**Kick-off: folding camp armchair with side table**

Campers and garden owners want a proper armchair that goes in the car, with somewhere to put a drink and a plate. Our buyers ask for one that is quick to set up and doesn't feel flimsy. We plan 50,000 a year. It sells in the middle of the market, so cost counts in every choice, but not at the price of a chair that wobbles.

**Sitting**
- User up to 120 kg. Someone leaning back pushes the backrest with 400 N; someone getting up puts 400 N on one armrest.
- Seat edges 400 to 550 mm above the ground, and at least 480 mm clear between the armrests.
- No wider than 750 mm in use with the table down, pockets included.

**Table and storage**
- The table stays on the chair and folds away. It carries 5 kg anywhere on its top while someone is seated, and a knock from below must not drop it.
- Room for a 170 mm side plate beside a drink. The drink is a standard 66 mm can or a mug with a handle.
- Pockets within reach for a 65 mm bottle and a paperback 130 mm wide.

**Carrying and packing**
- Folded, with pockets empty and loose cloth tucked in, it fits a space of 1000 x 550 x 300 mm in a car boot.
- Mass 3.3 kg, because it is carried from the car park with other gear.
- One adult opens or folds it without tools, with no more than 100 N of hand force. No loose parts.

**Surroundings**
- Rain, sun, grit and wet grass, and winters in a shed. It must not mark decking, and spilt drink must not collect in the table.

Processes, materials and suppliers are open. Tell me early if any of these targets fight each other; I suspect mass and strength will.

# The design

**What has to stay rigid**

The table decides the layout. It needs a stiff edge to hang from, and 5 kg at its outer edge must not twist the chair. A chair that gathers its four corners into a bundle packs smallest, but its arms are cloth. One that closes front to back brings together the two legs that the table should hang between. So I keep each side as a rigid frame and bring the sides together, with an X at the front and another at the rear.

Each side is a front leg that bends over into the arm, a rear leg that runs up in one piece as the back post, and a low U-shaped stretcher. The leg axes are 570 mm apart. With padded arms about 33 mm across, that leaves 537 mm between them. The legs stand 415 mm apart front to back.

The front and rear X share two U-shaped cross members, and the top of each U is a seat rail. Their lower ends pivot on the legs 175 mm up, and they cross at 333 mm. Something must also keep the sides upright. I could let the upper ends slide on the legs, but such an end would start at 491 mm and finish at 805 mm, and the front leg turns into the arm at 610 mm. Four strip links do it with rivets only, and leave no slide for grit to jam.

The links aren't a perfect guide. When each cross member has turned about 10 degrees, each post top stands 24 mm further out than in the open chair. I use that: the backrest pockets leave about 16 mm of slack, and the stretch of cloth and post gives the rest. The back then pulls taut in mid-travel and carries the frame over to open or shut. I estimate 50 N by hand. The price is a backrest that bags about 83 mm when leaned on.

**Sizing the tubes**

1,200 N on the seat, shared evenly, puts 300 N on each of the four upper cross-member ends. Sitting back loads the rear X more. I take the weight 290 mm behind the front legs, about 100 mm in front of the backrest, so that X takes 290 / 415 = 70% of it, or 420 N an end. If the feet can slide, each of its lower pivots carries 420 N straight up, and the moment at the centre pivot is 420 x 285 = 119.7 N·m. A 25 x 2.5 tube has a section modulus of 906 mm³, so that is 132 MPa, plus about 9 MPa of thrust. I allow 0.6 of yield, about 144 MPa in 6061-T6. A 1.8 wall would see 169 + 13 MPa and miss it, so the cross members get 2.5 and the sides 1.5.

The scissors also want to spread. With the weight shared evenly, the rails pull apart at each X with 300 x (285 + 238) / 132 = 1,190 N. I don't want 2.4 kN in the seat cloth alone, so two 50 mm webbing straps of 10 kN run under the seat into both rail sleeves. They are also the open stop, and the sitter's weight holds the chair open without a latch.

On the back, 400 N is 200 N a post. Taken at the post's very top, 276 mm above the upper arm rivet, it gives 55 N·m. The rivet hole cuts the modulus there to about 405 mm³, so 136 MPa. The arm sees 400 x 397 / 4 = 40 N·m, or 65 MPa.

Steel would be cheaper to buy. But the chair holds about 8 m of tube, and in steel with a 1 mm wall that alone is 4.8 kg. In aluminium it is 3.0 kg.

**A table that hangs between the legs**

The table pivots on the left legs at 424 mm, on the rivets that already hold the links. It hangs flat when down and stands 441 mm high when up. Its top is 354 mm long and 248 mm deep at the front, where the cup sits. A square rear corner of that depth would hang against the rear cross-member tube at its lower pivot, so the outer edge slants back to 175 mm there. A 190 mm plate still fits behind the cup.

One two-bar stay at the front props it. 50 N at the outer edge acts 266 mm from the hinge, and the stay's line passes 68 mm from it, so the stay carries 195 N. Its knee goes 8.7 degrees past straight onto a steel tab, so load only presses it harder shut. An acetal catch on the knee rivet holds it there against knocks from below. A second stay would stiffen the rear corner but adds weight and another knee to release. I accept one, and make the rim a closed box profile to resist the twist.

The board is 4 mm outdoor plywood, painted all over, in the rim's groove. Four 30 mm slots through the rim's outer wall drain the groove, which would otherwise hold what runs in. The cup is a polypropylene moulding that snaps in. It is 84 mm across at its narrowest inside, with a notch for a mug's handle and three drain slots. A cup sized for the can alone, 71 mm across, would be 9 mm too narrow for a common 80 mm mug.

**Making 50,000 a year**

Tubes are bent while soft round 50 mm, two diameters, then aged, drilled and powder coated. The arm's rear end is pressed into a saddle round the post. Links, stay bars and brackets are S355 strip, 3 mm thick, from progressive or compound dies, then tumbled and coated. The rim is extruded 6063, bent, drilled and slotted. Feet, cup and catch are injection moulded, which asks for draft and even walls. Cloth is die-cut, folded and lock-stitched, with taped edges.

I buy semi-tubular rivets, nylon washers and spacers, steel washers for the feet, tube plugs, webbing, tape and net. Pivot holes are 6.3 mm for 6 mm rivets. A 70 µm coat in the hole leaves about 0.16 mm of play.

**Putting it together**

The organizer is sewn first and goes onto the right arm with its pad. Each side is then riveted flat: arm, post, stretcher. The seat's sleeves are threaded over the cross members' open ends before plugs and centre rivets go in, because a closed X can't take them. The scissors join the left side, then the right; links follow. The finished table and stay are riveted to the left legs with the table raised. Last come the feet, and the backrest, already sewn to the seat, is pulled over the posts.

**Checking against the memo**

- 120 kg: to be tested. The cross members of the rear X see 141 MPa when it takes 70% of the weight, against my 144 MPa. I haven't summed the rails' bending between the straps, which may ask for still more wall.
- Backrest and armrest, 400 N each: not shown for the backrest, to be tested for the armrest. The straight push gives the tubes 136 and 65 MPa, but the bagged backrest also pulls each post inward, with about 400 x 570 / (8 x 83) = 343 N if the push is spread evenly. Acting 309 mm above the rear link, that is 106 N·m, or 173 MPa if the arm takes no share, over my 144 MPa. The arm's share has to be worked out; if it is too small, the posts need more wall. The joints need the test too, above all the stretchers' round ends, which sit on round legs with two rivets only 29 mm apart.
- Seat height: met, 478 mm at the edges empty and about 460 mm loaded.
- Between the arms: met, 537 mm. Width: met, 673 mm from the left back pocket to the bottle pocket.
- Table, 5 kg with someone seated: the stay's geometry holds it; to be tested. I expect the far corner to sink about 7 mm. With nobody seated the chair can tip: about the left legs' axes, 50 x 266 = 13.3 N·m and the raised table's own 5.6 x 115 = 0.6 N·m stand against 41.7 x 285 = 11.9 N·m from the rest of the chair. The left feet must bear at least 2.0 N·m / 97 N = 21 mm outside those axes, and further for a margin. A soft foot that wide would bend and let the chair lean, so a stiff one with a soft sole has to be worked out. It takes width and boot space, of which 77 mm and about 65 mm are free.
- Knock from below: to be tested on the catch.
- Plate and can: met, though a can stands loose, with about 9 mm all round. Mug: met for a common one, 80 mm across and about 120 mm over its handle, which then ends 80 mm from its middle. The notch takes a handle that ends within 83 mm, is up to 18 mm thick and starts at least 8 mm above the mug's base.
- Spilt drink: missed on the top. The cup drains, but the rim's lip stands 2 mm above the board, so a spill there can only leave through the 1 mm gap under the lip and then the rim's slots. Whether it gets to them has to be tried; until that is shown, it must be wiped up.
- Bottle: met, 72 mm clear, though one taller than about 220 mm has to lean out past the arm. Paperback: met up to about 20 mm thick, with about 150 mm between seams.
- Boot space: met. The frame is 499 mm deep and 891 mm tall. Folded, the lower pivots are 167 mm apart, and the back pockets bring the thickness to about 235 mm.
- Hand force: to be tested; it depends on how far the cloth stretches. No tools or loose parts: met.
- Mass: missed. The tubes take 3.0 kg and I estimate 4.8 kg in all, 1.5 kg over. Thinner cross members would break my stress limit, so I keep the strength. Will you accept 4.8 kg and what the changes here add? Lowering the 120 kg wouldn't bring it to 3.3 kg, because the cross members it would thin weigh only 1.5 kg in all.
- Weather and decking: coated metal, sealed board and soft feet; exposure to be tested. On wet grass a rear foot puts 420 N on a sole 29 mm across, about 0.6 MPa, and may sink; a wider sole has to be worked out.
- Wobble: not shown. The sway at the arms, from play in the pivots and give in the frame, still needs a sum and then a trial.
- Cost: not costed.

One more weak spot: the rail corners come down to about 10 mm above the links when someone sits, and nothing covers that gap. A stiff guard must keep fingers out at each corner, and its room in the fold has to be worked out.

**Open points**

The changes that these ask for aren't in the model below yet.
- Holds up release: the rails' bending, the posts' inward bending, the sway, the left feet, the soles for grass, the finger guards.
- Holds up only the table's tools: the trial of the rim's slots.
- Waits for your answer: the mass.

design.py (build123d, millimetres) builds the pieces and their assembly, and ends with product, the parts list, where each made piece names the folder of its shop programs. Its other words: bodies: what moves as one, the first standing still; joins: how the copies of a body hold; joints: a tree, each at 0 in the pose drawn; stops: copies that meet at the end of a range; loops: pins that close a linkage; followers: pushed along until they touch; order: each copy with the way it comes from, and how far; show: about six seconds of the product at work; along: threaded on before the wire is fixed; slings: cloth or cord fast to two bodies; bends: pressed aside as the other moves; limbs: a latch, tab or flap that bends as part of its piece; carries: the load of its use; yearly: how many are made in a year; spec: the ratings, loads, sizes and flows of such a product. Part 1 of 2:

FILE: design.py
"""Folding director's camp chair with a side table. Left and right are as seen from the front."""
from math import acos, asin, atan2, copysign, cos, degrees, dist, hypot, pi, radians, sin, tan

from build123d import *


# Sides
TUBE, BEND_R = 25, 50
WALL, CROSS_WALL = 1.5, 2.5
SIDE_X, DEPTH = 285, 415  # legs from the middle; front legs to posts
ARM_Z, POST_Z = 610, 828
ARM_END_Z, ARM_RIVET_Z = 491, (502, 552)
SADDLE_OFF, SADDLE_EDGE = 18, 3  # before the post's axis: the arm's axis, and the edges of its saddle
SADDLE_SHUT, SADDLE_OPEN = 511, 544  # the saddle stays hollow at the upper rivet, where the back's load bends it most
STRETCHER_Z, STRETCHER_TOP, STRETCHER_RIVET_Z = 35, 131, (88, 117)  # its corners are bent round, not crushed
FOOT_H, FOOT_SOLE, FOOT_WALL, FOOT_DRAFT, FOOT_LEAD = 22, 3, 2.4, 1, 1
DISC_D, DISC_BORE, DISC_T = 24, 8.4, 2  # an ISO 7093 washer in each foot keeps the tube from cutting the sole
LEG_Z = FOOT_SOLE + DISC_T
BUNG_HEAD, BUNG_DEEP = 1.5, 9
GRIP, RIB_GRIP = 0.3, 0.05  # a side: of soft pieces on what they hug, and of a bung's ribs

# Pivots
RIVET, HOLE, PLAY, SNUG = 6, 6.3, 0.2, 0.1
NYLON_D, NYLON_BORE, WASHER = 12, 6.4, 1.6  # M6 washers and spacers
SPACERS = {"Spacer": 10, "Long spacer": 15}
SPACER, LONG_SPACER = SPACERS.values()
STAGGER = TUBE + WASHER + 0.7  # between the axes of two tubes that turn on each other

# Scissor frame
LOW_Z, CROSS_Z, LINK_Z = 175, 333, 424  # in mid-fold the top of each post leans out by 24
CROSS_LOW = hypot(SIDE_X, CROSS_Z - LOW_Z)  # along a cross member from its centre pivot: to the lower pivot
CROSS_END, CROSS_LINK, CROSS_RAIL = CROSS_LOW + 18, 116, 272  # to its end, to the link and to the seat rail
SLOPE = atan2(CROSS_Z - LOW_Z, SIDE_X)
SKEW = STAGGER / 2 / CROSS_LOW  # its legs slant, so that they pass the chair's legs and each other
RAIL_X, RAIL_Z = CROSS_RAIL * cos(SLOPE), CROSS_Z + CROSS_RAIL * sin(SLOPE)
PIN_X, PIN_Y, PIN_Z = CROSS_LINK * cos(SLOPE), STAGGER / 2 - SKEW * CROSS_LINK, CROSS_Z + CROSS_LINK * sin(SLOPE)
BAR_W, BAR_T = 16, 3
LINK_L, LINK_SLOPE = dist((PIN_X, PIN_Z), (SIDE_X, LINK_Z)), atan2(LINK_Z - PIN_Z, SIDE_X - PIN_X)
LINK_Y = TUBE / 2 + WASHER + 0.5  # from a tube's axis to the link on it
CRANK_AT = 18  # from a link's holes to its bends
FOLD = 92.3  # degrees between the cross members, from open until a rail meets a post

# Table: X runs along the hinge, Y away from it, and the top lies at Z = 0
TABLE_Y = LINK_Y + BAR_T + SPACER + PLAY
TABLE_L = DEPTH - LINK_Y - BAR_T - LONG_SPACER - PLAY - TABLE_Y
TABLE_W, TABLE_NOSE, TABLE_SLANT, TABLE_R = 248, 183, 23, 45
RIM_H, RIM_W, RIM_FLUTES, FLUTE = 24, 8, (3.5, 8, 21), 0.5
RIM_WEB, RIM_WALL = 1.5, 1.2  # a closed box, which keeps the table from twisting on its one stay
RIM_RIVET, RIM_HOLE, RIM_LINE, RIM_RIVET_AT = 4, 4.4, 17, (22, 42)
RIM_SLOT = 30  # one through the outer wall of each side drains the board's groove
BOARD_T, BOARD_PLAY = 4, 1
GROOVE_Z = -RIM_WALL - BOARD_PLAY - BOARD_T
BOARD_Z = GROOVE_Z + SNUG + BOARD_T
BRACKET_T, BRACKET_L, LUG_W, LUG_H, ANGLE_W = 3, 50, 15, 18, 14
CUP_AT, CUP_D, CUP_H, CUP_R, CUP_WALL, CUP_DRAFT = (69, 170), 90, 42, 3, 2, 1.5  # takes an 80 mm mug or a 66 mm drinks can
NOTCH_W, NOTCH_L, NOTCH_H, NOTCH_ANGLE = 24, 86, 34, -12  # room for a mug's handle
DRAIN_AT, DRAIN_L, DRAIN_W = 22, 28, 5
CUP_FLANGE, BARB, BARB_W, BARB_H, BARB_Z = 5, 0.8, 8, 4, -BOARD_T - 3 * PLAY
CUP_THIRDS = (60, 180, 300)

# Table stay
STAY_L, STAY_AT = 72, (81, 12)  # each bar; its pivot along and down the rim
HUB_H = 5  # between the bars
STAY_Y = LINK_Y + BAR_T + HUB_H + 2 * SNUG
STAY_Z = LINK_Z - LUG_H - STAY_AT[0]  # its pivot on the leg lies level with the one on the hanging table, so that the bars hang plumb
STAY_OUT = RIM_LINE - STAY_AT[1]
STAY_SHUT = asin(STAY_OUT / 2 / STAY_L)
STAY_LOCK = 2 * acos(hypot(LUG_H + STAY_AT[0], LINK_Z - STAY_Z + STAY_OUT) / 2 / STAY_L)  # past straight, table level
KNEE = 180 + degrees(STAY_LOCK - 2 * STAY_SHUT)
TAB_W, TAB_TO, TAB_H, TAIL_R = 12, 26, 9, 5
TAB_OFF = (BAR_W / 2 + TAB_TO * sin(STAY_LOCK)) / cos(STAY_LOCK)
STOP_AT, STOP_OFF, EAR_R = 52, 11.5, 5  # a second tab, and the ear on the leg stay that meets it when the table hangs
EAR_OFF = (STOP_OFF - EAR_R + STOP_AT * sin(2 * STAY_SHUT)) / cos(2 * STAY_SHUT)
TABS = [(TAB_W / 2 - TAB_TO, TAB_OFF), (STOP_AT, STOP_OFF)]
FINGER_T, FINGER_ROOT, FINGER_TIP, FINGER_EDGES = 3, -8, 22, (7.5, 23)  # the catch's spring finger, along and beside the locked leg stay
RAMP_W, RAMP_CREST, RAMP_H = 3, 12.5, 1.8  # the knee passes its crest just short of straight, and the ramp draws it on over centre
PEG_D, PEG_AT, CATCH_END = 4, 17, -23  # a peg keys the catch to the table stay
PEG = (-PEG_AT * cos(STAY_LOCK), -PEG_AT * sin(STAY_LOCK))

# Cloth. A list of folds holds straights, and bends as (degrees, radius), along the middle of the cloth.
CLOTH, LAP, CREASE, TAPE = 1, 10, 3, 10  # the tape that binds an edge laps it by TAPE on both faces
PLY = CLOTH + SNUG
SLEEVE_R, SLEEVE_ANGLE, SLEEVE_L = (TUBE + CLOTH) / 2, 35, 62
SLEEVE_LAP = 25  # takes three rows of stitches
SLEEVE_RUN = ((SLEEVE_R + CREASE) * cos(radians(SLEEVE_ANGLE)) + SLEEVE_R - CREASE - 3 * PLY) / sin(radians(SLEEVE_ANGLE))
SLEEVE_FOLDS = [SLEEVE_L, (-180 - SLEEVE_ANGLE, SLEEVE_R), SLEEVE_RUN, (SLEEVE_ANGLE, CREASE), SLEEVE_LAP]
SEAT_FRONT, SLEEVE_Y, SEAT_FLAT, SAG, SAG_R = 30, 50, 20, 10, 650
SEAT_RUN = (RAIL_X - SEAT_FLAT - (SAG_R + SLEEVE_R) * sin(radians(SAG))) / cos(radians(SAG))
SEAT_Z = RAIL_Z + (SAG_R + SLEEVE_R) * cos(radians(SAG)) - SAG_R - SEAT_RUN * sin(radians(SAG))
SEAT_FOLDS = [SEAT_FLAT, (SAG, SAG_R), SEAT_RUN]
SEAM_X = RAIL_X - SLEEVE_R * sin(radians(SAG)) - SLEEVE_L * cos(radians(SAG))
SEAT_REAR_X, SEAT_CORNER_R, BORDER_X, BORDER_Y = 168, 25, 140, 105
SEAT_X = RAIL_X - 12  # seat, straps and tapes end inside the sleeves
STRAP_W, STRAP_Y = 50, SLEEVE_Y + TAPE + CLOTH  # two webbing straps tie the sleeves, and are the frame's open stop
BACK_Y, BACK_TOP, SHOULDER_Z, WING_Z, LUMBAR_Z, LUMBAR, HEM = DEPTH + SLEEVE_R, 890, 846, 638, 625, 17, 26
WING, NECK = 25, 16  # a pocket's reach past its post, and its flat front; they leave the post 16 of its lean, and play, cloth and post give the rest
BACK_X = SIDE_X + WING
BACK_FOLDS = [BACK_TOP + LAP - LUMBAR_Z, (-LUMBAR, 200), 180]
BACK_WAIST = [(BACK_X, WING_Z), (275, 628), (232, 594), (198, 548), (190, 500), (198, 445)]
BACK_BORDER_Z, WAIST_TAPE_X = 468, 277
BACK_WINDOW_TOP, BACK_WINDOW = 786, [(203, 769), (183, 670), (146, 580), (140, 520), (150, 440)]
POST_POCKET_X, HAIRPIN_R, FLAP_X, FLAP_R, FLAP_LAP = 265, 1.5, 250, 2, 18
WING_SPAN = hypot(WING, SLEEVE_R + PLY - HAIRPIN_R)
HUMP = degrees(acos(WING / WING_SPAN) + asin((SLEEVE_R - HAIRPIN_R) / WING_SPAN))  # the slope of a pocket's front, on both sides of the post
HUMP_RUNS = WING_SPAN * cos(asin((SLEEVE_R - HAIRPIN_R) / WING_SPAN)), ((SLEEVE_R + CREASE) * cos(radians(HUMP)) + SLEEVE_R - CREASE - 2 * PLY) / sin(radians(HUMP))
POST_POCKET_FOLDS = [BACK_X - POST_POCKET_X, (HUMP - 180, HAIRPIN_R), HUMP_RUNS[0], (-HUMP, SLEEVE_R), NECK, (-HUMP, SLEEVE_R), HUMP_RUNS[1], (HUMP, CREASE), LAP]
PAD_Y, PAD_L = 56, 282
PAD_T = 3.5
COVER_R, COVER_ANGLE = TUBE / 2 + PAD_T - GRIP + CLOTH / 2, 50
COVER_RUN = ((COVER_R + CREASE) * cos(radians(COVER_ANGLE)) - CREASE - PLY / 2) / sin(radians(COVER_ANGLE))
COVER_NECK = (COVER_R + CREASE) * sin(radians(COVER_ANGLE)) + COVER_RUN * cos(radians(COVER_ANGLE))
COVER = [(-COVER_ANGLE, CREASE), COVER_RUN, (180 + 2 * COVER_ANGLE, COVER_R), COVER_RUN, (-COVER_ANGLE, CREASE), LAP]
ORGANIZER_X, ORGANIZER_H, ORGANIZER_R = SIDE_X + 1.5 * PLY, 240, 12
COVER_FOLDS, ORGANIZER_FOLDS = [LAP, *COVER], [ORGANIZER_H - COVER_NECK, *COVER]
POCKET_W, POCKET_H = 172, 186
POCKET_FOLDS = [POCKET_H, (-180, 1.5 * CLOTH), LAP]
BOTTLE_R, BOTTLE_RUN, BOTTLE_H, MESH_H, BAND_H = 52, 18, 70, 76, 14
BOTTLE_FOLDS = [LAP, (90, CREASE), BOTTLE_RUN, (180, BOTTLE_R), BOTTLE_RUN, (90, CREASE), LAP]
FLOOR_FOLDS, FLOOR_LAP_W = [(90, CREASE), LAP], 2 * (BOTTLE_R - CREASE - LAP - CLOTH)
MESH_FOLDS = [BOTTLE_RUN, (180, BOTTLE_R - CLOTH), BOTTLE_RUN]
MESH_PITCH, YARN = 6, 1.2
HANDLE_Y, HANDLE_W, HANDLE_DROOP = 104, 25, 15
HANDLE_FOLDS = [38, (65, 6), 14, (-65, 35), 46, (-65, 35), 14, (65, 6), 38]
BACK_PLANE = Plane((-BACK_X - LAP, BACK_Y, BACK_TOP + LAP), (0, 0, -1), (1, 0, 0))
SEAT_PLANE = Plane((0, DEPTH, SEAT_Z), (1, 0, 0), (0, -1, 0))

RIVETS = {  # diameter and grip; they are ordered to length, and the pivots are set with play
    "Side rivet": (RIVET, 2 * TUBE),
    "Saddle rivet": (RIVET, TUBE + 2 * WALL),
    "Arm rivet": (RIVET, TUBE + SADDLE_OFF),
    "Pivot rivet": (RIVET, TUBE + STAGGER + 2 * PLAY),
    "Link rivet": (RIVET, TUBE / 2 + LINK_Y + BAR_T + 2 * PLAY),
    "Front hinge rivet": (RIVET, TUBE / 2 + TABLE_Y + BRACKET_T + PLAY),
    "Rear hinge rivet": (RIVET, TUBE / 2 + DEPTH - TABLE_Y - TABLE_L + BRACKET_T + PLAY),
    "Knee rivet": (RIVET, STAY_Y + BAR_T - LINK_Y + PLAY),
    "Stay rivet": (RIVET, TABLE_Y + RIM_W - STAY_Y + PLAY),
    "Rim rivet": (RIM_RIVET, RIM_W + BRACKET_T),
    "Lug rivet": (RIM_RIVET, RIM_W + 2 * BRACKET_T),
}

# Centre lines of the bent tubes, and where the holes are
ARM_PATH = [(0, 0, LEG_Z), (0, 0, ARM_Z), (0, DEPTH - SADDLE_OFF, ARM_Z), (0, DEPTH - SADDLE_OFF, ARM_END_Z)]
STRETCHER_PATH = [(0, TUBE, STRETCHER_TOP), (0, TUBE, STRETCHER_Z), (0, DEPTH - TUBE, STRETCHER_Z), (0, DEPTH - TUBE, STRETCHER_TOP)]
CROSS_PATH = [(x, y + SKEW * x - STAGGER / 2, 0) for x, y in ((-CROSS_END, 0), (CROSS_RAIL, 0), (CROSS_RAIL, DEPTH), (-CROSS_END, DEPTH))]
CROSS_HOLES = (-CROSS_LOW, 0, CROSS_LINK)
LEG_HOLES = (*STRETCHER_RIVET_Z, LOW_Z, LINK_Z)
RIM_HOLES = [*[(x, y, -RIM_LINE, RIM_HOLE) for x in (0, TABLE_L) for y in RIM_RIVET_AT], (0, STAY_AT[0], -STAY_AT[1], HOLE)]
RAIL_HOLES = [*RIM_RIVET_AT, *[TABLE_L - x for x in RIM_RIVET_AT]]
ABOVE, BELOW = (Align.CENTER, Align.CENTER, Align.MIN), (Align.CENTER, Align.CENTER, Align.MAX)


def across(x, y, z, angle=0):
    """A place whose Z points to the front, turned by an angle in radians as seen from there."""
    return Location(Plane((x, y, z), (cos(angle), 0, sin(angle)), (0, -1, 0)))


# Frame

def bent_tube(path, wall=WALL):
    with BuildPart() as tube:
        with BuildLine() as line:
            FilletPolyline(*path, radius=BEND_R)
        with BuildSketch(Plane(path[0], z_dir=Vector(path[1]) - Vector(path[0]))):
            Circle(TUBE / 2)
            Circle(TUBE / 2 - wall, mode=Mode.SUBTRACT)
        sweep(path=line.wire())
    return tube.part


def arm_form(inset, saddle_r):
    """The arm as a solid, set in from its outer face. Its rear end is pressed shut round the post."""
    with BuildPart() as form:
        with BuildLine() as line:
            FilletPolyline(*ARM_PATH[:-1], (0, DEPTH - SADDLE_OFF, SADDLE_OPEN), radius=BEND_R)
        with BuildSketch(Plane(ARM_PATH[0])):
            Circle(TUBE / 2 - inset)
        sweep(path=line.wire())
        with BuildSketch(Plane((0, DEPTH - SADDLE_OFF, SADDLE_OPEN))):
            Circle(TUBE / 2 - inset)
        with BuildSketch(Plane((0, DEPTH, SADDLE_SHUT))):
            Circle(saddle_r)
        loft()
        with Locations((0, DEPTH, ARM_END_Z)):
            Cylinder(saddle_r, SADDLE_SHUT - ARM_END_Z, align=ABOVE)
            Cylinder(TUBE / 2 + inset, POST_Z, mode=Mode.SUBTRACT)
        split(bisect_by=Plane.XZ.offset(SADDLE_EDGE + inset - DEPTH))
    return form.part


def arm_holes(leg_holes):
    return [*[(0, 0, z) for z in leg_holes], *[(0, DEPTH - SADDLE_OFF, z) for z in ARM_RIVET_Z]]


def make_arm(leg_holes=LEG_HOLES):
    """Front leg and arm; the rear end turns down and forms a saddle on the post."""
    with BuildPart() as arm:
        add(arm_form(0, TUBE / 2 + 2 * WALL))
        add(arm_form(WALL, TUBE / 2 + WALL - GRIP), mode=Mode.SUBTRACT)
        with Locations(*[across(*at) for at in arm_holes(leg_holes)]):
            Cylinder(HOLE / 2, 2 * TUBE, mode=Mode.SUBTRACT)
    return arm.part


def make_table_arm():
    return make_arm((*LEG_HOLES, STAY_Z))


def make_post():
    with BuildPart() as post:
        with BuildSketch(Plane.XY.offset(LEG_Z)):
            Circle(TUBE / 2)
            Circle(TUBE / 2 - WALL, mode=Mode.SUBTRACT)
        extrude(amount=POST_Z - LEG_Z)
        with Locations(*[across(0, 0, z) for z in (*LEG_HOLES, *ARM_RIVET_Z)]):
            Cylinder(HOLE / 2, 2 * TUBE, mode=Mode.SUBTRACT)
    return post.part


def make_stretcher():
    with BuildPart() as stretcher:
        add(bent_tube(STRETCHER_PATH))
        with Locations(*[across(0, DEPTH / 2, z) for z in STRETCHER_RIVET_Z]):
            Cylinder(HOLE / 2, DEPTH, mode=Mode.SUBTRACT)
    return stretcher.part


def make_cross_member():
    with BuildPart() as cross:
        add(bent_tube(CROSS_PATH, CROSS_WALL))
        with Locations(*[across(x, DEPTH / 2, 0) for x in CROSS_HOLES]):
            Cylinder(HOLE / 2, 2 * DEPTH, mode=Mode.SUBTRACT)
    return cross.part


def bar_outline(length):
    with BuildSketch() as outline:
        SlotCenterPoint((length / 2, 0), (0, 0), BAR_W)
        with Locations((0, 0), (length, 0)):
            Circle(HOLE / 2, mode=Mode.SUBTRACT)
    return outline.sketch


def make_link():
    """Cranked, so that both ends lie close on their tubes and the rivets don't bend."""
    under = [(-BAR_W, PIN_Y), (CRANK_AT, PIN_Y), (LINK_L - CRANK_AT, 0), (LINK_L + BAR_W, 0)]
    with BuildPart() as link:
        extrude(bar_outline(LINK_L), amount=PIN_Y + BAR_T)
        with BuildSketch(Plane.XZ):
            Polygon(*under, *[(x, z + BAR_T) for x, z in reversed(under)], align=None)
        extrude(amount=BAR_W, both=True, mode=Mode.INTERSECT)
    return link.part


def make_foot():
    bore = TUBE / 2 - GRIP
    sole, mouth = bore + FOOT_WALL, bore + FOOT_WALL + FOOT_H * tan(radians(FOOT_DRAFT))
    with BuildPart() as foot:
        with BuildSketch(Plane.XZ):
            Polygon((0, 0), (sole, 0), (mouth, FOOT_H), (bore + FOOT_LEAD, FOOT_H), (bore, FOOT_H - 2 * FOOT_LEAD), (bore, FOOT_SOLE), (0, FOOT_SOLE), align=None)
            fillet(vertices().sort_by_distance((sole, 0, 0))[0], FOOT_SOLE)
        revolve(axis=Axis.Z)
    return foot.part


# Table

def make_leg_stay():
    with BuildPart() as stay:
        with BuildSketch():
            add(bar_outline(STAY_L))
            SlotCenterPoint((STOP_AT, EAR_OFF / 2), (STOP_AT, EAR_OFF), 2 * EAR_R)
        extrude(amount=BAR_T)
    return stay.part


def bent_strip(leg_x, leg_y, thickness):
    """The section of a right-angle bend whose outer corner is the origin."""
    with BuildSketch() as section:
        Polygon((0, 0), (leg_x, 0), (leg_x, thickness), (thickness, thickness), (thickness, leg_y), (0, leg_y), align=None)
        fillet(vertices().sort_by_distance((thickness, thickness, 0))[0], thickness)
        fillet(vertices().sort_by_distance((0, 0, 0))[0], 2 * thickness)
    return section.sketch


def make_table_stay():
    """The knee is at the origin; the tab on its tail meets the other bar just past straight, and the second tab when folded."""
    with BuildPart() as stay:
        with BuildSketch():
            with BuildLine():
                Polyline((STAY_L, BAR_W / 2), (-TAB_TO, BAR_W / 2), (-TAB_TO, -BAR_W / 2), (STAY_L, -BAR_W / 2))
                JernArc((STAY_L, -BAR_W / 2), (1, 0), BAR_W / 2, 180)
            make_face()
            fillet(vertices().sort_by_distance((-TAB_TO, -BAR_W / 2, 0))[0], TAIL_R)
            with Locations((0, 0), (STAY_L, 0)):
                Circle(HOLE / 2, mode=Mode.SUBTRACT)
            with Locations((PEG_AT, 0)):
                Circle(PEG_D / 2 + SNUG, mode=Mode.SUBTRACT)
        extrude(amount=BAR_T)
        for x, off in TABS:
            with BuildSketch(Plane((x, off + BAR_T, 0), (0, -1, 0), (-1, 0, 0))):
                add(bent_strip(off + BAR_T, BAR_T + TAB_H, BAR_T))
            extrude(amount=TAB_W / 2, both=True)
    return stay.part


def make_knee_catch():
    """The spacer between the bars. X lies along the locked leg stay, whose edge the ramp on the spring finger presses toward the tab."""
    near, far = FINGER_EDGES
    with BuildPart() as catch:
        with BuildSketch(Plane.XY.offset(HUB_H)):
            Polygon((CATCH_END, -near), (0, -near), (0, 0), (FINGER_ROOT, 0), (FINGER_ROOT, near), (FINGER_TIP, near), (FINGER_TIP, far), (CATCH_END, far), align=None)
            fillet(vertices().group_by(Axis.X)[0], TAIL_R)
        extrude(amount=-FINGER_T)
        Cylinder(NYLON_D / 2, HUB_H, align=ABOVE)
        Hole(NYLON_BORE / 2)
        with Locations(PEG):
            Cylinder(PEG_D / 2 + 1, HUB_H, align=ABOVE)
            Cylinder(PEG_D / 2, BAR_T, align=BELOW)
            Cylinder(PEG_D / 4, HUB_H, align=ABOVE, mode=Mode.SUBTRACT)
        with BuildSketch(Plane.YZ.offset(FINGER_TIP)):
            Polygon((near, HUB_H), (far, HUB_H), (RAMP_CREST, HUB_H + RAMP_H), align=None)
        extrude(amount=-RAMP_W)
    return catch.part


def table_corners(inset):
    """The table's outline, set in from the rim's outer face."""
    slant, rear = radians(TABLE_SLANT), TABLE_L - inset
    nose, out = TABLE_NOSE - inset * tan(slant / 2), TABLE_W - inset
    return [(inset, inset), (inset, out), (nose, out), (rear, out - (rear - nose) * tan(slant)), (rear, inset)]

def rim_section():
    """X points inward and Y up. The board lies on the box, under the lip."""
    top_left = (Align.MIN, Align.MAX)
    with BuildSketch() as section:
        Rectangle(RIM_W, RIM_H, align=top_left)
        with Locations((RIM_WEB, -RIM_WALL)):
            Rectangle(RIM_W, BOARD_T + BOARD_PLAY, align=top_left, mode=Mode.SUBTRACT)
        with Locations((RIM_WEB, GROOVE_Z - RIM_WALL)):
            Rectangle(RIM_W - RIM_WEB - RIM_WALL, RIM_H + GROOVE_Z - 2 * RIM_WALL, align=top_left, mode=Mode.SUBTRACT)
        with Locations(*[(0, -depth) for depth in RIM_FLUTES]):
            RegularPolygon(FLUTE, 4, mode=Mode.SUBTRACT)
    return section.sketch


def make_table_rim():
    with BuildPart() as rim:
        with BuildLine() as line:
            FilletPolyline(*table_corners(0), radius=TABLE_R)
        with BuildSketch(Plane.XZ):
            add(rim_section())
        sweep(path=line.wire())
        corners = [Vector(*corner) for corner in table_corners(0)]
        for start, end in zip(corners, corners[1:]):
            way = (end - start).normalized()
            with BuildSketch(Plane((start + end) * 0.5 + Vector(0, 0, GROOVE_Z + BOARD_T / 2), way, way.cross(Vector(0, 0, 1)))):
                SlotOverall(RIM_SLOT, BOARD_T)
            extrude(amount=2 * RIM_WEB, both=True, mode=Mode.SUBTRACT)
        for x, y, z, d in RIM_HOLES:
            with Locations(Pos(x, y, z) * Rot(0, 90, 0)):
                Cylinder(d / 2, 3 * RIM_W, mode=Mode.SUBTRACT)
    return rim.part


def make_table_rail():
    with BuildPart() as rail:
        with BuildSketch(Plane.YZ.offset(RIM_W + PLAY)):
            add(rim_section())
        extrude(amount=TABLE_L - 2 * (RIM_W + PLAY))
        with Locations(*[across(x, 0, -RIM_LINE) for x in RAIL_HOLES]):
            Cylinder(RIM_HOLE / 2, 3 * RIM_W, mode=Mode.SUBTRACT)
    return rail.part

def cup_outline(grow):
    with BuildSketch() as outline:
        Circle(CUP_D / 2 + grow)
        SlotCenterPoint((NOTCH_L / 2, 0), (NOTCH_L - NOTCH_W / 2, 0), NOTCH_W + 2 * grow)
    return outline.sketch


def make_table_board():
    inset = RIM_WEB + BOARD_PLAY
    with BuildPart() as board:
        with BuildSketch(Plane.XY.offset(BOARD_Z)):
            with BuildLine():
                edge = FilletPolyline(*table_corners(inset), radius=TABLE_R - inset)
                Line(edge @ 1, edge @ 0)
            make_face()
            with Locations(CUP_AT):
                add(cup_outline(PLAY), rotation=NOTCH_ANGLE, mode=Mode.SUBTRACT)
        extrude(amount=-BOARD_T)
    return board.part


def make_corner_angle():
    with BuildPart() as angle:
        with BuildSketch(), Locations((RIM_W, RIM_W)):
            add(bent_strip(BRACKET_L - RIM_W, BRACKET_L - RIM_W, BRACKET_T))
        extrude(amount=ANGLE_W / 2, both=True)
        with Locations(*[across(x, 0, 0) for x in RIM_RIVET_AT], *[Pos(0, y) * Rot(0, 90, 0) for y in RIM_RIVET_AT]):
            Cylinder(RIM_HOLE / 2, 3 * RIM_W, mode=Mode.SUBTRACT)
    return angle.part


def make_hinge_lug():
    with BuildPart() as lug:
        with BuildSketch():
            add(bent_strip(BRACKET_L, LUG_H, BRACKET_T))
        extrude(amount=LUG_W / 2, both=True)
        with BuildSketch(Plane.YZ), Locations((LUG_H, 0)):
            Circle(LUG_W / 2)
        extrude(amount=BRACKET_T)
        with Locations(Pos(0, LUG_H) * Rot(0, 90, 0)):
            Cylinder(HOLE / 2, 3 * BRACKET_T, mode=Mode.SUBTRACT)
        with Locations(*[across(x, 0, 0) for x in RIM_RIVET_AT]):
            Cylinder(RIM_HOLE / 2, 3 * BRACKET_T, mode=Mode.SUBTRACT)
    return lug.part


def cup_form(inset, top):
    """The cup and its notch as one drafted lump, set in from their outer faces."""
    grow = top * tan(radians(CUP_DRAFT)) - inset
    with BuildPart() as form:
        with BuildSketch(Plane.XY.offset(top)):
            Circle(CUP_D / 2 + grow)
        extrude(amount=inset - CUP_H - top, taper=CUP_DRAFT)
        fillet(edges().group_by(Axis.Z)[0], CUP_R - inset)
        with BuildSketch(Plane.XY.offset(top)):
            SlotCenterPoint((NOTCH_L / 2, 0), (NOTCH_L - NOTCH_W / 2, 0), NOTCH_W + 2 * grow)
        extrude(amount=inset - NOTCH_H - top, taper=CUP_DRAFT)
    return form.part


def cup_windows():
    """Windows in the flange, through which the mould forms the barbs' tops."""
    with BuildPart() as windows:
        with BuildSketch(Plane.XY.offset(BARB_Z)), PolarLocations(CUP_D / 2 + BARB, 3, CUP_THIRDS[0]):
            Rectangle(CUP_WALL, BARB_W + 1)
        extrude(amount=CUP_WALL - BARB_Z, taper=-1)
    return windows.part


def make_cup_holder():
    root, tip = (CUP_D - CUP_WALL) / 2, CUP_D / 2 + BARB
    with BuildPart() as cup:
        with BuildSketch():
            add(cup_outline(CUP_FLANGE))
        extrude(amount=CUP_WALL, taper=CUP_DRAFT)
        add(cup_form(0, 0))
        for turn in CUP_THIRDS:
            with BuildSketch(Plane.XZ.rotated((0, 0, turn))):
                Polygon((root, BARB_Z - BARB_H), (tip, BARB_Z - 1), (tip, BARB_Z), (root, BARB_Z), align=None)
            extrude(amount=BARB_W / 2, both=True)
        add(cup_form(CUP_WALL, CUP_WALL), mode=Mode.SUBTRACT)
        add(cup_windows(), mode=Mode.SUBTRACT)
        with BuildSketch(Plane.XY.offset(-CUP_H)), PolarLocations(DRAIN_AT, 3, CUP_THIRDS[0]):
            Ellipse(DRAIN_L / 2, DRAIN_W / 2)
        extrude(amount=CUP_WALL, mode=Mode.SUBTRACT)
    return cup.part


# Cloth

def fold_line(folds):
    """The middle of a folded cloth, from the origin along X."""
    at, way = Vector(), Vector(1, 0)
    with BuildLine() as line:
        for fold in folds:
            edge = JernArc(at, way, fold[1], fold[0]) if isinstance(fold, tuple) else Line(at, at + way * fold)
            at, way = edge @ 1, edge % 1
    return Wire(line.edges())


def beside(folds, plane, lift):
    """The fold line of a ply that lies so far to the left of another, and its plane."""
    folds = [(fold[0], fold[1] - lift * copysign(1, fold[0])) if isinstance(fold, tuple) else fold for fold in folds]
    return folds, Plane(plane.origin + plane.y_dir * lift, plane.x_dir, plane.z_dir)


def folded(folds, width, plane=Plane.XY, lift=0, thick=CLOTH):
    folds, plane = beside(folds, plane, lift)
    with BuildPart() as cloth:
        with BuildSketch(plane):
            trace(fold_line(folds), line_width=thick)
        extrude(amount=width)
    return cloth.part


def binding(ply, outline, zone, lift):
    """Tape folded round the edge of two plies, within a zone. The lift is that of their middle."""
    with BuildSketch() as edge:
        offset(outline, PLY)
        offset(outline, -TAPE, mode=Mode.SUBTRACT)
        add(zone, mode=Mode.INTERSECT)
    with BuildPart() as tape:
        add(ply(edge.sketch, lift, 3 * PLY + CLOTH))
        add(ply(offset(outline, SNUG, mode=Mode.PRIVATE), lift, 2 * PLY + SNUG), mode=Mode.SUBTRACT)
    return tape.part


def zone(half_width, low, high):
    with BuildSketch() as field, Locations((0, (low + high) / 2)):
        Rectangle(2 * half_width, high - low)
    return field.sketch


def back_outline():
    """The crowned, waisted cloth between the posts, as seen from the front."""
    with BuildSketch() as outline:
        with BuildLine():
            ThreePointArc((-BACK_X, SHOULDER_Z), (0, BACK_TOP), (BACK_X, SHOULDER_Z))
            for way in (1, -1):
                Line((way * BACK_X, SHOULDER_Z), (way * BACK_X, WING_Z))
                waist = Spline(*[(way * x, z) for x, z in BACK_WAIST])
            ThreePointArc(waist @ 1, (0, SEAT_Z - HEM), BACK_WAIST[-1])
        make_face()
        fillet(vertices().group_by(Axis.Y)[-1], SHOULDER_Z - POST_Z)
    return outline.sketch


def back_ply(outline, lift=0, thick=CLOTH):
    """Cloth of that outline on the back, whose lower part slopes forward to the seat."""
    with BuildPart() as cloth:
        add(folded(BACK_FOLDS, 2 * (BACK_X + LAP), BACK_PLANE, lift, thick))
        extrude(Plane.XZ * outline, amount=2 * DEPTH, dir=(0, 1, 0), mode=Mode.INTERSECT)
    return cloth.part


def flap_outline():
    """The flap that shuts the top of a post's pocket, between its two creases, about the post's axis."""
    with BuildSketch() as outline:
        SlotCenterPoint((-NECK / 2, 0), (0, 0), 2 * SLEEVE_R + CLOTH)
        with Locations((-NECK / 2, SLEEVE_R)):
            Trapezoid(NECK + 2 * (WING + CLOTH), SLEEVE_R * (1 + cos(radians(HUMP))), HUMP, rotation=180, align=(Align.CENTER, Align.MIN))
        add(zone(SIDE_X, FLAP_R - SLEEVE_R, SLEEVE_R - PLY - FLAP_R), mode=Mode.INTERSECT)
    return outline.sketch


def make_back():
    return back_ply(back_outline())


def make_back_border():
    """A second ply across the crown and down both sides; its three strips are cut as one."""
    with BuildSketch() as border:
        add(back_outline())
        add(zone(FLAP_X - CLOTH, BACK_BORDER_Z, BACK_TOP + LAP), mode=Mode.INTERSECT)
        with BuildLine():
            left, right = [Spline(*[(way * x, z) for x, z in BACK_WINDOW]) for way in (-1, 1)]
            ThreePointArc(left @ 0, (0, BACK_WINDOW_TOP), right @ 0)
            Line(left @ 1, right @ 1)
        make_face(mode=Mode.SUBTRACT)
    return back_ply(border.sketch, -PLY)


def make_right_post_pocket():
    """Sewn on both faces of the back. Its front runs on over the post as a flap, which turns up under the crown's tape."""
    with BuildPart() as pocket:
        add(folded(POST_POCKET_FOLDS, POST_Z - WING_Z, Plane((POST_POCKET_X, BACK_Y + PLY, WING_Z), (1, 0, 0), (0, 0, 1))))
        add(folded([(-90, FLAP_R)], NECK, Plane((SIDE_X - NECK, DEPTH - SLEEVE_R, POST_Z), (0, 0, 1), (1, 0, 0))))
        with BuildSketch(Plane((SIDE_X, DEPTH, POST_Z + FLAP_R))):
            add(flap_outline())
        extrude(amount=CLOTH / 2, both=True)
        add(folded([(90, FLAP_R), FLAP_LAP], SIDE_X - FLAP_X, Plane((FLAP_X, BACK_Y - PLY - FLAP_R, POST_Z + FLAP_R), (0, 1, 0), (1, 0, 0))))
    return pocket.part


def make_left_post_pocket():
    return mirror(make_right_post_pocket(), Plane.YZ)


def seat_outline():
    """From above. The edges run out to the sleeves without a notch."""
    with BuildSketch() as outline:
        with BuildLine():
            ThreePointArc((-SEAM_X, SLEEVE_Y), (0, SEAT_FRONT), (SEAM_X, SLEEVE_Y))
            half = [(SEAM_X, SLEEVE_Y), (SIDE_X, SLEEVE_Y), (SIDE_X, DEPTH - SLEEVE_Y), (SEAT_REAR_X, DEPTH - SLEEVE_Y), (SEAT_REAR_X, DEPTH)]
            Polyline(*half, *[(-x, y) for x, y in reversed(half)])
        make_face()
        fillet([v for v in vertices() if abs(v.X) < SEAM_X and DEPTH / 2 < v.Y < DEPTH - LAP], SEAT_CORNER_R)
    return outline.sketch


def seat_ply(outline, lift=0, thick=CLOTH):
    """Cloth of that outline on the seat, which sags between the rails."""
    with BuildPart() as cloth:
        add(folded(SEAT_FOLDS, DEPTH, SEAT_PLANE, lift, thick))
        mirror(about=Plane.YZ)
        extrude(outline, amount=ARM_Z, dir=(0, 0, 1), mode=Mode.INTERSECT)
    return cloth.part


def before_back(distance):
    """The plane that lies so far in front of the back's sloping part."""
    hem = BACK_PLANE.from_local_coords(fold_line(BACK_FOLDS) @ 1)
    return Plane(hem, z_dir=(0, -cos(radians(LUMBAR)), sin(radians(LUMBAR)))).offset(distance)


def make_seat():
    """Runs into both sleeves; the seam tape laps its rear edge onto the back."""
    return split(seat_ply(seat_outline() & zone(SEAT_X, 0, DEPTH), -PLY), before_back(CLOTH / 2))


def make_seat_border():
    """A second ply across the front and beside both sleeves; its three strips are cut as one."""
    with BuildSketch() as border:
        add(seat_outline())
        add(zone(SEAM_X - 2 * SNUG, 0, DEPTH), mode=Mode.INTERSECT)
        add(zone(BORDER_X, BORDER_Y, DEPTH), mode=Mode.SUBTRACT)
    return split(seat_ply(border.sketch), before_back(CLOTH / 2))


def make_sleeve():
    """Goes round a rail, and is sewn on both faces of the seat."""
    return folded(SLEEVE_FOLDS, DEPTH - 2 * SLEEVE_Y)


def make_arm_pad():
    with BuildPart() as pad:
        with BuildSketch(Plane.XZ):
            Circle(TUBE / 2 + PAD_T)
            Circle(TUBE / 2 - GRIP, mode=Mode.SUBTRACT)
        extrude(amount=-PAD_L)
    return pad.part


def cover_plane(folds):
    """Where a cover's cloth starts, below the arm's axis."""
    return Plane((PLY / 2, PAD_L, -COVER_NECK - folds[0]), (0, 0, 1), (0, -1, 0))


def make_arm_cover():
    return folded(COVER_FOLDS, PAD_L, cover_plane(COVER_FOLDS))


def make_organizer():
    """The right arm's cover, which hangs on down to carry the pockets."""
    with BuildPart() as organizer:
        add(folded(ORGANIZER_FOLDS, PAD_L, cover_plane(ORGANIZER_FOLDS)))
        fillet(edges().group_by(Axis.Z)[0].sort_by(Axis.Y)[0], ORGANIZER_R)
    return organizer.part


def make_flat_pocket():
    with BuildPart() as pocket:
        add(folded(POCKET_FOLDS, POCKET_W))
        fillet(edges().group_by(Axis.X)[0].sort_by(Axis.Z)[-1], ORGANIZER_R)
    return pocket.part


def make_bottle_pocket():
    return folded(BOTTLE_FOLDS, BOTTLE_H)


def floor_outline():
    """Inside the bottle pocket's wall; Y runs out from the organizer."""
    with BuildSketch() as outline:
        with Locations((0, BOTTLE_RUN + CREASE)):
            Circle(BOTTLE_R - CLOTH / 2)
            Rectangle(2 * BOTTLE_R - CLOTH, BOTTLE_R, align=(Align.CENTER, Align.MAX))
        split(bisect_by=Plane.XZ.offset(-CREASE), keep=Keep.BOTTOM)
    return outline.sketch


def make_pocket_floor():
    """Its straight edge turns up and is sewn to the organizer; tape laps its round edge onto the wall."""
    with BuildPart() as floor:
        extrude(floor_outline(), amount=CLOTH)
        add(folded(FLOOR_FOLDS, FLOOR_LAP_W, Plane((FLOOR_LAP_W / 2, CREASE, CLOTH / 2), (0, -1, 0), (-1, 0, 0))))
    return floor.part


# Bought: webbing, tape and net come on the roll, and are drawn as sewn

def make_handle():
    return folded(HANDLE_FOLDS, HANDLE_W)


def make_seat_strap():
    """Runs under the seat, and is box-stitched into both sleeves."""
    return seat_ply(zone(SEAT_X, 0, STRAP_W), -2 * PLY)


def make_seat_tape():
    return binding(seat_ply, seat_outline(), zone(SEAT_X, 0, BORDER_Y), -PLY / 2)


def make_seam_tape():
    """Binds the seat's rear edge. In the middle, one half lies under the seat and the other on the back's hem."""
    with BuildPart() as tape:
        deep = TAPE + CREASE
        for under, mode in ((CLOTH / 2 + SNUG, Mode.ADD), (PLY + CLOTH / 2, Mode.SUBTRACT)):
            lift = -under - deep / 2
            add(seat_ply(zone(SEAT_REAR_X, 0, DEPTH), lift - PLY, deep) & back_ply(zone(SIDE_X, 0, LUMBAR_Z), lift, deep), mode=mode)
        add(binding(seat_ply, seat_outline(), zone(SEAT_X, DEPTH / 2, DEPTH), -PLY / 2).split(before_back(PLY)))
    return tape.part


def make_crown_tape():
    return binding(back_ply, back_outline(), zone(BACK_X + LAP, POST_Z + BUNG_HEAD + SNUG, BACK_TOP + LAP), -PLY / 2)


def make_waist_tape():
    return binding(back_ply, back_outline(), zone(WAIST_TAPE_X, 0, WING_Z - SNUG), -PLY / 2)


def pocket_ply(outline, lift=0, thick=CLOTH):
    with BuildPart() as cloth:
        with BuildSketch(Plane.YZ.offset(lift)):
            add(outline)
        extrude(amount=thick / 2, both=True)
    return cloth.part


def make_pocket_tape():
    """Binds the front and bottom edges of the organizer and its flat pocket."""
    with BuildSketch() as outline:
        RectangleRounded(PAD_L, ORGANIZER_H, ORGANIZER_R, align=Align.MIN)
    return binding(pocket_ply, outline.sketch, zone(POCKET_W, -LAP, POCKET_H - LAP - CLOTH), -PLY / 2)


def make_floor_tape():
    """Folded along its middle: one half lies under the floor, the other outside the wall."""
    with BuildPart() as tape:
        with BuildSketch(Plane.XY.offset(-PLY)):
            offset(floor_outline(), CLOTH + PLY)
        extrude(amount=PLY + TAPE)
        with BuildSketch(Plane.XY.offset(-SNUG)):
            offset(floor_outline(), PLY)
        extrude(amount=2 * TAPE, mode=Mode.SUBTRACT)
        with BuildSketch():
            Rectangle(2 * (BOTTLE_R - TAPE), 2 * (BOTTLE_RUN + CREASE))
            with Locations((0, BOTTLE_RUN + CREASE)):
                Circle(BOTTLE_R - TAPE)
        extrude(amount=-PLY, mode=Mode.SUBTRACT)
        split(bisect_by=Plane.XZ.offset(-CREASE), keep=Keep.BOTTOM)
    return tape.part


def make_pocket_band():
    return folded(BOTTLE_FOLDS, BAND_H)


def make_pocket_mesh():
    line, rise = fold_line(MESH_FOLDS), MESH_PITCH * sin(radians(60))
    columns, rows = int(line.length / MESH_PITCH) - 1, int((MESH_H - 2 * LAP) / rise)
    spots = [(MESH_PITCH * (column + 0.8 + row % 2 / 2) / line.length, LAP + rise * (row + 0.8)) for row in range(rows) for column in range(columns)]
    with BuildPart() as mesh:
        add(folded(MESH_FOLDS, MESH_H))
        with Locations(*[Plane(line @ s + (0, 0, z), z_dir=(line % s).cross(Vector(0, 0, 1))) for s, z in spots]):
            Cylinder((MESH_PITCH - YARN) / 2, 4 * CLOTH, mode=Mode.SUBTRACT)
    return mesh.part


# Bought fittings

def make_rivet(d, grip):
    """Semi-tubular rivet as set: the oval head bears at z = 0, the rolled end at z = -grip."""
    with BuildPart() as rivet:
        with BuildSketch(Plane.XZ):
            with BuildLine():
                TangentArc((0, 0.3 * d), (0.9 * d, 0.08 * d), tangent=(1, 0))
                Polyline((0.9 * d, 0.08 * d), (0.9 * d, 0), (d / 2, 0), (d / 2, -grip), (0.75 * d, -grip))
                RadiusArc((0.75 * d, -grip), (0.35 * d, -grip), 0.2 * d)
                Polyline((0.35 * d, -grip), (0.35 * d, 0.2 * d - grip), (0, 0.35 * d - grip), (0, 0.3 * d))
            make_face()
        revolve(axis=Axis.Z)
    return rivet.part


def make_spacer(length, d=NYLON_D, bore=NYLON_BORE):
    """A sleeve or washer."""
    with BuildPart() as spacer:
        Cylinder(d / 2, length, align=ABOVE)
        Hole(bore / 2)
    return spacer.part


def make_bung(wall):
    """Bung for a 25 tube, whose cut end lies at z = 0. Its thin ribs bend back in the bore."""
    bore = TUBE / 2 - wall
    with BuildPart() as bung:
        Cylinder(TUBE / 2, BUNG_HEAD, align=ABOVE)
        fillet(edges().sort_by(Axis.Z)[-1], 0.6 * BUNG_HEAD)
        Cylinder(bore - 1.2, BUNG_DEEP, align=BELOW)
        with Locations(*[(0, 0, -BUNG_DEEP * rib / 3.5) for rib in (1, 2, 3)]):
            Cylinder(bore + RIB_GRIP, 0.9)  # drawn as they sit, not at their free size
        Cylinder(bore - 2.8, BUNG_DEEP, align=BELOW, mode=Mode.SUBTRACT)
    return bung.part


# Places. A half turn of the frame takes the front left to the rear right, and one cross member to the other.
HALF_TURN = Pos(0, DEPTH) * Rot(0, 0, 180)
SIDES, HEAD_Y = (-SIDE_X, SIDE_X), -TUBE / 2 - SNUG
CROSS = Pos(0, 0, CROSS_Z) * Rot(0, -degrees(SLOPE), 0)
PIVOTS = [(-SIDE_X, -STAGGER / 2, LOW_Z), (0, 0, CROSS_Z), (SIDE_X, STAGGER / 2, LOW_Z)]
LINK_PIVOTS = [(-SIDE_X, 0, LINK_Z), (-PIN_X, PIN_Y, PIN_Z), (PIN_X, -PIN_Y, PIN_Z), (SIDE_X, 0, LINK_Z)]
LINK_HEADS = [across(x, y + HEAD_Y - PLAY, z) for x, y, z in LINK_PIVOTS]
TABLE = Location(Plane((-SIDE_X - RIM_LINE, TABLE_Y, LINK_Z - LUG_H), (0, 1, 0), (-1, 0, 0)))
TABLE_CORNERS = [TABLE * Pos(0, 0, -RIM_LINE), TABLE * Pos(TABLE_L, 0, -RIM_LINE) * Rot(0, 180, 0)]
STAY_X, STAY_TURN = -SIDE_X - STAY_OUT, pi / 2 + STAY_SHUT
KNEE_X, KNEE_Z = -SIDE_X - STAY_OUT / 2, STAY_Z - STAY_L * cos(STAY_SHUT)
CATCH = across(KNEE_X, STAY_Y - SNUG, KNEE_Z, STAY_TURN + pi - STAY_LOCK)

FINGER = Plane(CATCH * Pos(FINGER_ROOT + 1, RAMP_CREST, HUB_H - FINGER_T / 2))
POCKETS = Pos(ORGANIZER_X, PAD_Y, ARM_Z - ORGANIZER_H)
BOTTLE = POCKETS * Pos(0, PAD_L - BOTTLE_R - CLOTH) * Rot(0, 0, -90)


def both_ends(*places):
    return [turn * place for turn in (Pos(), HALF_TURN) for place in places]


if __name__ == "__main__":
    post, stretcher, cross, link, foot, pad = make_post(), make_stretcher(), make_cross_member(), make_link(), make_foot(), make_arm_pad()
    angle, lug, washer, bung, cross_bung = make_corner_angle(), make_hinge_lug(), make_spacer(WASHER), make_bung(WALL), make_bung(CROSS_WALL)
    disc, sleeve, strap = make_spacer(DISC_T, DISC_D, DISC_BORE), make_sleeve(), make_seat_strap()
    spacer = {name: make_spacer(length) for name, length in SPACERS.items()}
    rivet = {name: make_rivet(*sizes) for name, sizes in RIVETS.items()}
    assembly = Compound(children=[
        Pos(-SIDE_X, 0) * make_table_arm(),  # Table arm-1
        Pos(SIDE_X, 0) * make_arm(),  # Arm-1
        *[Pos(x, DEPTH) * post for x in SIDES],  # Post
        *[Pos(x, 0) * stretcher for x in SIDES],  # Stretcher
        *[at * cross for at in both_ends(CROSS)],  # Cross member

        *[at * link for at in both_ends(across(PIN_X, LINK_Y + BAR_T, PIN_Z, LINK_SLOPE), across(-SIDE_X, LINK_Y + PIN_Y + BAR_T, LINK_Z, -LINK_SLOPE))],  # Link
        *[Pos(x, y) * foot for x in SIDES for y in (0, DEPTH)],  # Foot
        *[Pos(x, y, FOOT_SOLE) * disc for x in SIDES for y in (0, DEPTH)],  # Foot washer
        *[Pos(x, y, z) * bung for x in SIDES for y, z in ((TUBE, STRETCHER_TOP), (DEPTH - TUBE, STRETCHER_TOP), (DEPTH, POST_Z))],  # Side bung
        *[at * cross_bung for at in both_ends(*[CROSS * Location(Plane(end, z_dir=(-1, -SKEW, 0))) for end in CROSS_PATH[::3]])],  # Cross bung
        *[at * rivet["Side rivet"] for at in both_ends(*[across(x, -TUBE / 2, z) for x in SIDES for z in STRETCHER_RIVET_Z])],  # Side rivet
        *[HALF_TURN * across(-x, -TUBE / 2, ARM_RIVET_Z[0]) * rivet["Saddle rivet"] for x in SIDES],  # Saddle rivet
        *[HALF_TURN * across(-x, -TUBE / 2, ARM_RIVET_Z[1]) * rivet["Arm rivet"] for x in SIDES],  # Arm rivet
        *[at * rivet["Pivot rivet"] for at in both_ends(*[across(x, y - RIVETS["Pivot rivet"][1] / 2, z) for x, y, z in PIVOTS])],  # Pivot rivet
        *[at * rivet["Link rivet"] for at in (*LINK_HEADS[1:], *[HALF_TURN * at for at in LINK_HEADS[:3]])],  # Link rivet
        across(-SIDE_X, HEAD_Y - PLAY, STAY_Z) * rivet["Link rivet"],  # Link rivet-7
        across(-SIDE_X, HEAD_Y, LINK_Z) * rivet["Front hinge rivet"],  # Front hinge rivet-1
        HALF_TURN * across(SIDE_X, HEAD_Y, LINK_Z) * rivet["Rear hinge rivet"],  # Rear hinge rivet-1
        *[at * washer for at in both_ends(*[across(x, y + WASHER / 2, z) for x, y, z in PIVOTS], *[across(x, y + LINK_Y - SNUG, z) for x, y, z in LINK_PIVOTS])],  # Washer
        across(-SIDE_X, LINK_Y - SNUG, STAY_Z) * washer,  # Washer-15
        across(STAY_X, TABLE_Y - SNUG, STAY_Z) * washer,  # Washer-16
        CATCH * make_knee_catch(),  # Knee catch-1
        across(-SIDE_X, TABLE_Y - SNUG, LINK_Z) * spacer["Spacer"],  # Spacer-1
        across(-SIDE_X, DEPTH - LINK_Y - BAR_T - SNUG, LINK_Z) * spacer["Long spacer"],  # Long spacer-1
        across(KNEE_X, LINK_Y + BAR_T, KNEE_Z, STAY_TURN - 2 * STAY_SHUT) * make_leg_stay(),  # Leg stay-1
        across(KNEE_X, STAY_Y + BAR_T, KNEE_Z, STAY_TURN) * make_table_stay(),  # Table stay-1
        across(KNEE_X, LINK_Y - SNUG, KNEE_Z) * rivet["Knee rivet"],  # Knee rivet-1
        across(STAY_X, STAY_Y - SNUG, STAY_Z) * rivet["Stay rivet"],  # Stay rivet-1
        TABLE * make_table_rim(),  # Table rim-1
        TABLE * make_table_rail(),  # Table rail-1
        TABLE * make_table_board(),  # Table board-1
        TABLE * Pos(*CUP_AT, BOARD_Z) * Rot(0, 0, NOTCH_ANGLE) * make_cup_holder(),  # Cup holder-1
        *[corner * angle for corner in TABLE_CORNERS],  # Corner angle
        *[corner * Rot(180, 0, 0) * lug for corner in TABLE_CORNERS],  # Hinge lug
        *[corner * Pos(0, y) * Rot(0, -90, 0) * rivet["Rim rivet"] for corner in TABLE_CORNERS for y in RIM_RIVET_AT],  # Rim rivet
        *[corner * across(x, -BRACKET_T, 0) * rivet["Lug rivet"] for corner in TABLE_CORNERS for x in RIM_RIVET_AT],  # Lug rivet
        make_seat(),  # Seat-1
        make_seat_border(),  # Seat border-1
        *[at * sleeve for at in both_ends(across(RAIL_X, DEPTH - SLEEVE_Y, RAIL_Z, radians(SAG)) * Pos(-SLEEVE_L, SLEEVE_R))],  # Sleeve
        make_seat_tape(),  # Seat tape-1
        *[Pos(0, y) * strap for y in (STRAP_Y, DEPTH - STRAP_Y - STRAP_W)],  # Seat strap
        make_seam_tape(),  # Seam tape-1
        make_back(),  # Back-1
        make_back_border(),  # Back border-1
        make_left_post_pocket(),  # Left post pocket-1
        make_right_post_pocket(),  # Right post pocket-1
        make_crown_tape(),  # Crown tape-1
        make_waist_tape(),  # Waist tape-1
        Pos(-RAIL_X, HANDLE_Y, RAIL_Z) * Rot(0, -HANDLE_DROOP, 90) * Pos(0, SLEEVE_R + CLOTH, -HANDLE_W / 2) * make_handle(),  # Handle-1
        *[Pos(x, PAD_Y, ARM_Z) * pad for x in SIDES],  # Arm pad
        Pos(-SIDE_X, PAD_Y, ARM_Z) * Rot(0, COVER_ANGLE, 0) * make_arm_cover(),  # Arm cover-1
        Pos(SIDE_X, PAD_Y, ARM_Z) * make_organizer(),  # Organizer-1
        POCKETS * across(0, POCKET_W, 0, pi / 2) * make_flat_pocket(),  # Flat pocket-1
        BOTTLE * Pos(BOTTLE_R - CREASE - LAP, 0) * make_bottle_pocket(),  # Bottle pocket-1
        BOTTLE * make_pocket_floor(),  # Pocket floor-1
        BOTTLE * make_floor_tape(),  # Floor tape-1
        POCKETS * make_pocket_tape(),  # Pocket tape-1
        BOTTLE * Pos(BOTTLE_R - CLOTH, CREASE, BOTTLE_H - LAP) * Rot(0, 0, 90) * make_pocket_mesh(),  # Pocket mesh-1
        BOTTLE * Pos(BOTTLE_R - CREASE - LAP, 0, BOTTLE_H + MESH_H - 2 * LAP) * make_pocket_band(),  # Pocket band-1
    ])

LEFT, RIGHT, FRONT, REAR, DOWN, UP = (-1, 0, 0), (1, 0, 0), (0, -1, 0), (0, 1, 0), (0, 0, -1), (0, 0, 1)


def ids(name, *numbers):
    return [f"{name}-{number}" for number in numbers]


def made(material, finish, *names):
    return {name: {"folder": name.lower().replace(" ", "_"), "material": material, "finish": finish} for name in names}


def bought(name, material, finish, grams, **more):
    return {"bought": name, "material": material, "finish": finish, "grams": round(grams, 1), **more}


def hinge(name, on, moves, x, y, z, **more):
    return {"name": name, "type": "hinge", "on": on, "moves": moves, "at": [x, y, z], "axis": REAR, **more}


def loop(first, second, x, y, z):
    return {"between": [first, second], "at": [x, y, z], "axis": REAR}


def put(side, *copies, travel=300):
    return {"put": copies, "from": side, "travel": travel}


def side_steps(n, arm, cover, front_rivets, rear_rivets):
    return [
        {"put": [arm]}, {"put": [cover], "along": arm}, put(REAR, f"Post-{n}"), put(DOWN, f"Stretcher-{n}"),
        put(FRONT, *ids("Side rivet", *front_rivets)), put(REAR, *ids("Side rivet", *rear_rivets), f"Saddle rivet-{n}", f"Arm rivet-{n}"),
        put(UP, *ids("Side bung", 3 * n - 2, 3 * n - 1, 3 * n), travel=30),
    ]


def bind(tape):
    """A tape is folded round its edge as it is sewn on."""
    return {"put": [tape], "in_place": "wound"}


SEAT_CLOTH = ["Seat-1", "Seat border-1", "Seat tape-1", "Seat strap-1", "Seat strap-2", "Seam tape-1"]
BACK_CLOTH = ["Back-1", "Back border-1", "Crown tape-1", "Waist tape-1"]

product = {
    "name": "Folding director's camp chair with side table",
    "yearly": 50000,
    "pieces": {
        **made("aluminium 6061-T6", "#5b5e5d paint", "Table arm", "Arm", "Post", "Stretcher", "Cross member"),
        **made("structural steel S355", "#4c4f4e paint", "Link", "Leg stay", "Table stay", "Corner angle", "Hinge lug"),
        **made("aluminium 6063-T6", "#2a2a2a paint", "Table rim", "Table rail"),
        **made("plywood", "#c9cccc paint", "Table board"),
        **made("PP", "black plastic", "Cup holder"),
        **made("acetal (POM)", "black plastic", "Knee catch"),
        **made("TPE", "black rubber", "Foot"),
        **made("foam", "black foam", "Arm pad"),
        **made("fabric", "#3c3c3f fabric", "Seat", "Back"),
        **made("fabric", "#2c2c2e fabric", "Seat border", "Sleeve", "Back border", "Left post pocket", "Right post pocket",
               "Arm cover", "Organizer", "Flat pocket", "Bottle pocket", "Pocket floor"),
        **{name: bought(f"{goods}, cut from the roll", "fabric", "#2c2c2e fabric", grams) for name, goods, grams in (
            ("Seat strap", "polyester webbing 50 x 1, 10 kN", 18), ("Handle", "polyester webbing 25 x 1", 5), ("Pocket band", "polyester tape 14", 2), ("Pocket mesh", "knitted polyester net 76", 3),
            *[(f"{name} tape", "polyester binding tape 25", grams) for name, grams in (("Seat", 5), ("Seam", 6), ("Crown", 7), ("Waist", 9), ("Pocket", 4), ("Floor", 2))])},
        **{name: bought(f"semi-tubular rivet {d} x {grip + 0.6 * d:.1f}, oval head, steel, grips {grip:.1f}", "zinc steel", "#38393b zinc steel", 0.0061 * d * d * (grip + d), set=True)
           for name, (d, grip) in RIVETS.items()},
        **{name: bought(f"round spacer M6 x {length}, bore 6.4, outside 12, nylon", "pa6", "black plastic", 0.092 * length) for name, length in SPACERS.items()},
        "Foot washer": bought("large or penny washer ISO7093 M8, 24 x 2, zinc steel", "mild steel", "zinc steel", 6.2),
        "Washer": bought("plastic washer M6, 6.4 x 12 x 1.6, nylon", "pa6", "black plastic", 0.2),
        **{name: bought(f"ribbed tube bung with thin head, for tube dia. 25 x {walls}", "polyethylene", "black plastic", 1.7) for name, walls in (("Side bung", "1-2"), ("Cross bung", "2-3"))},
    },
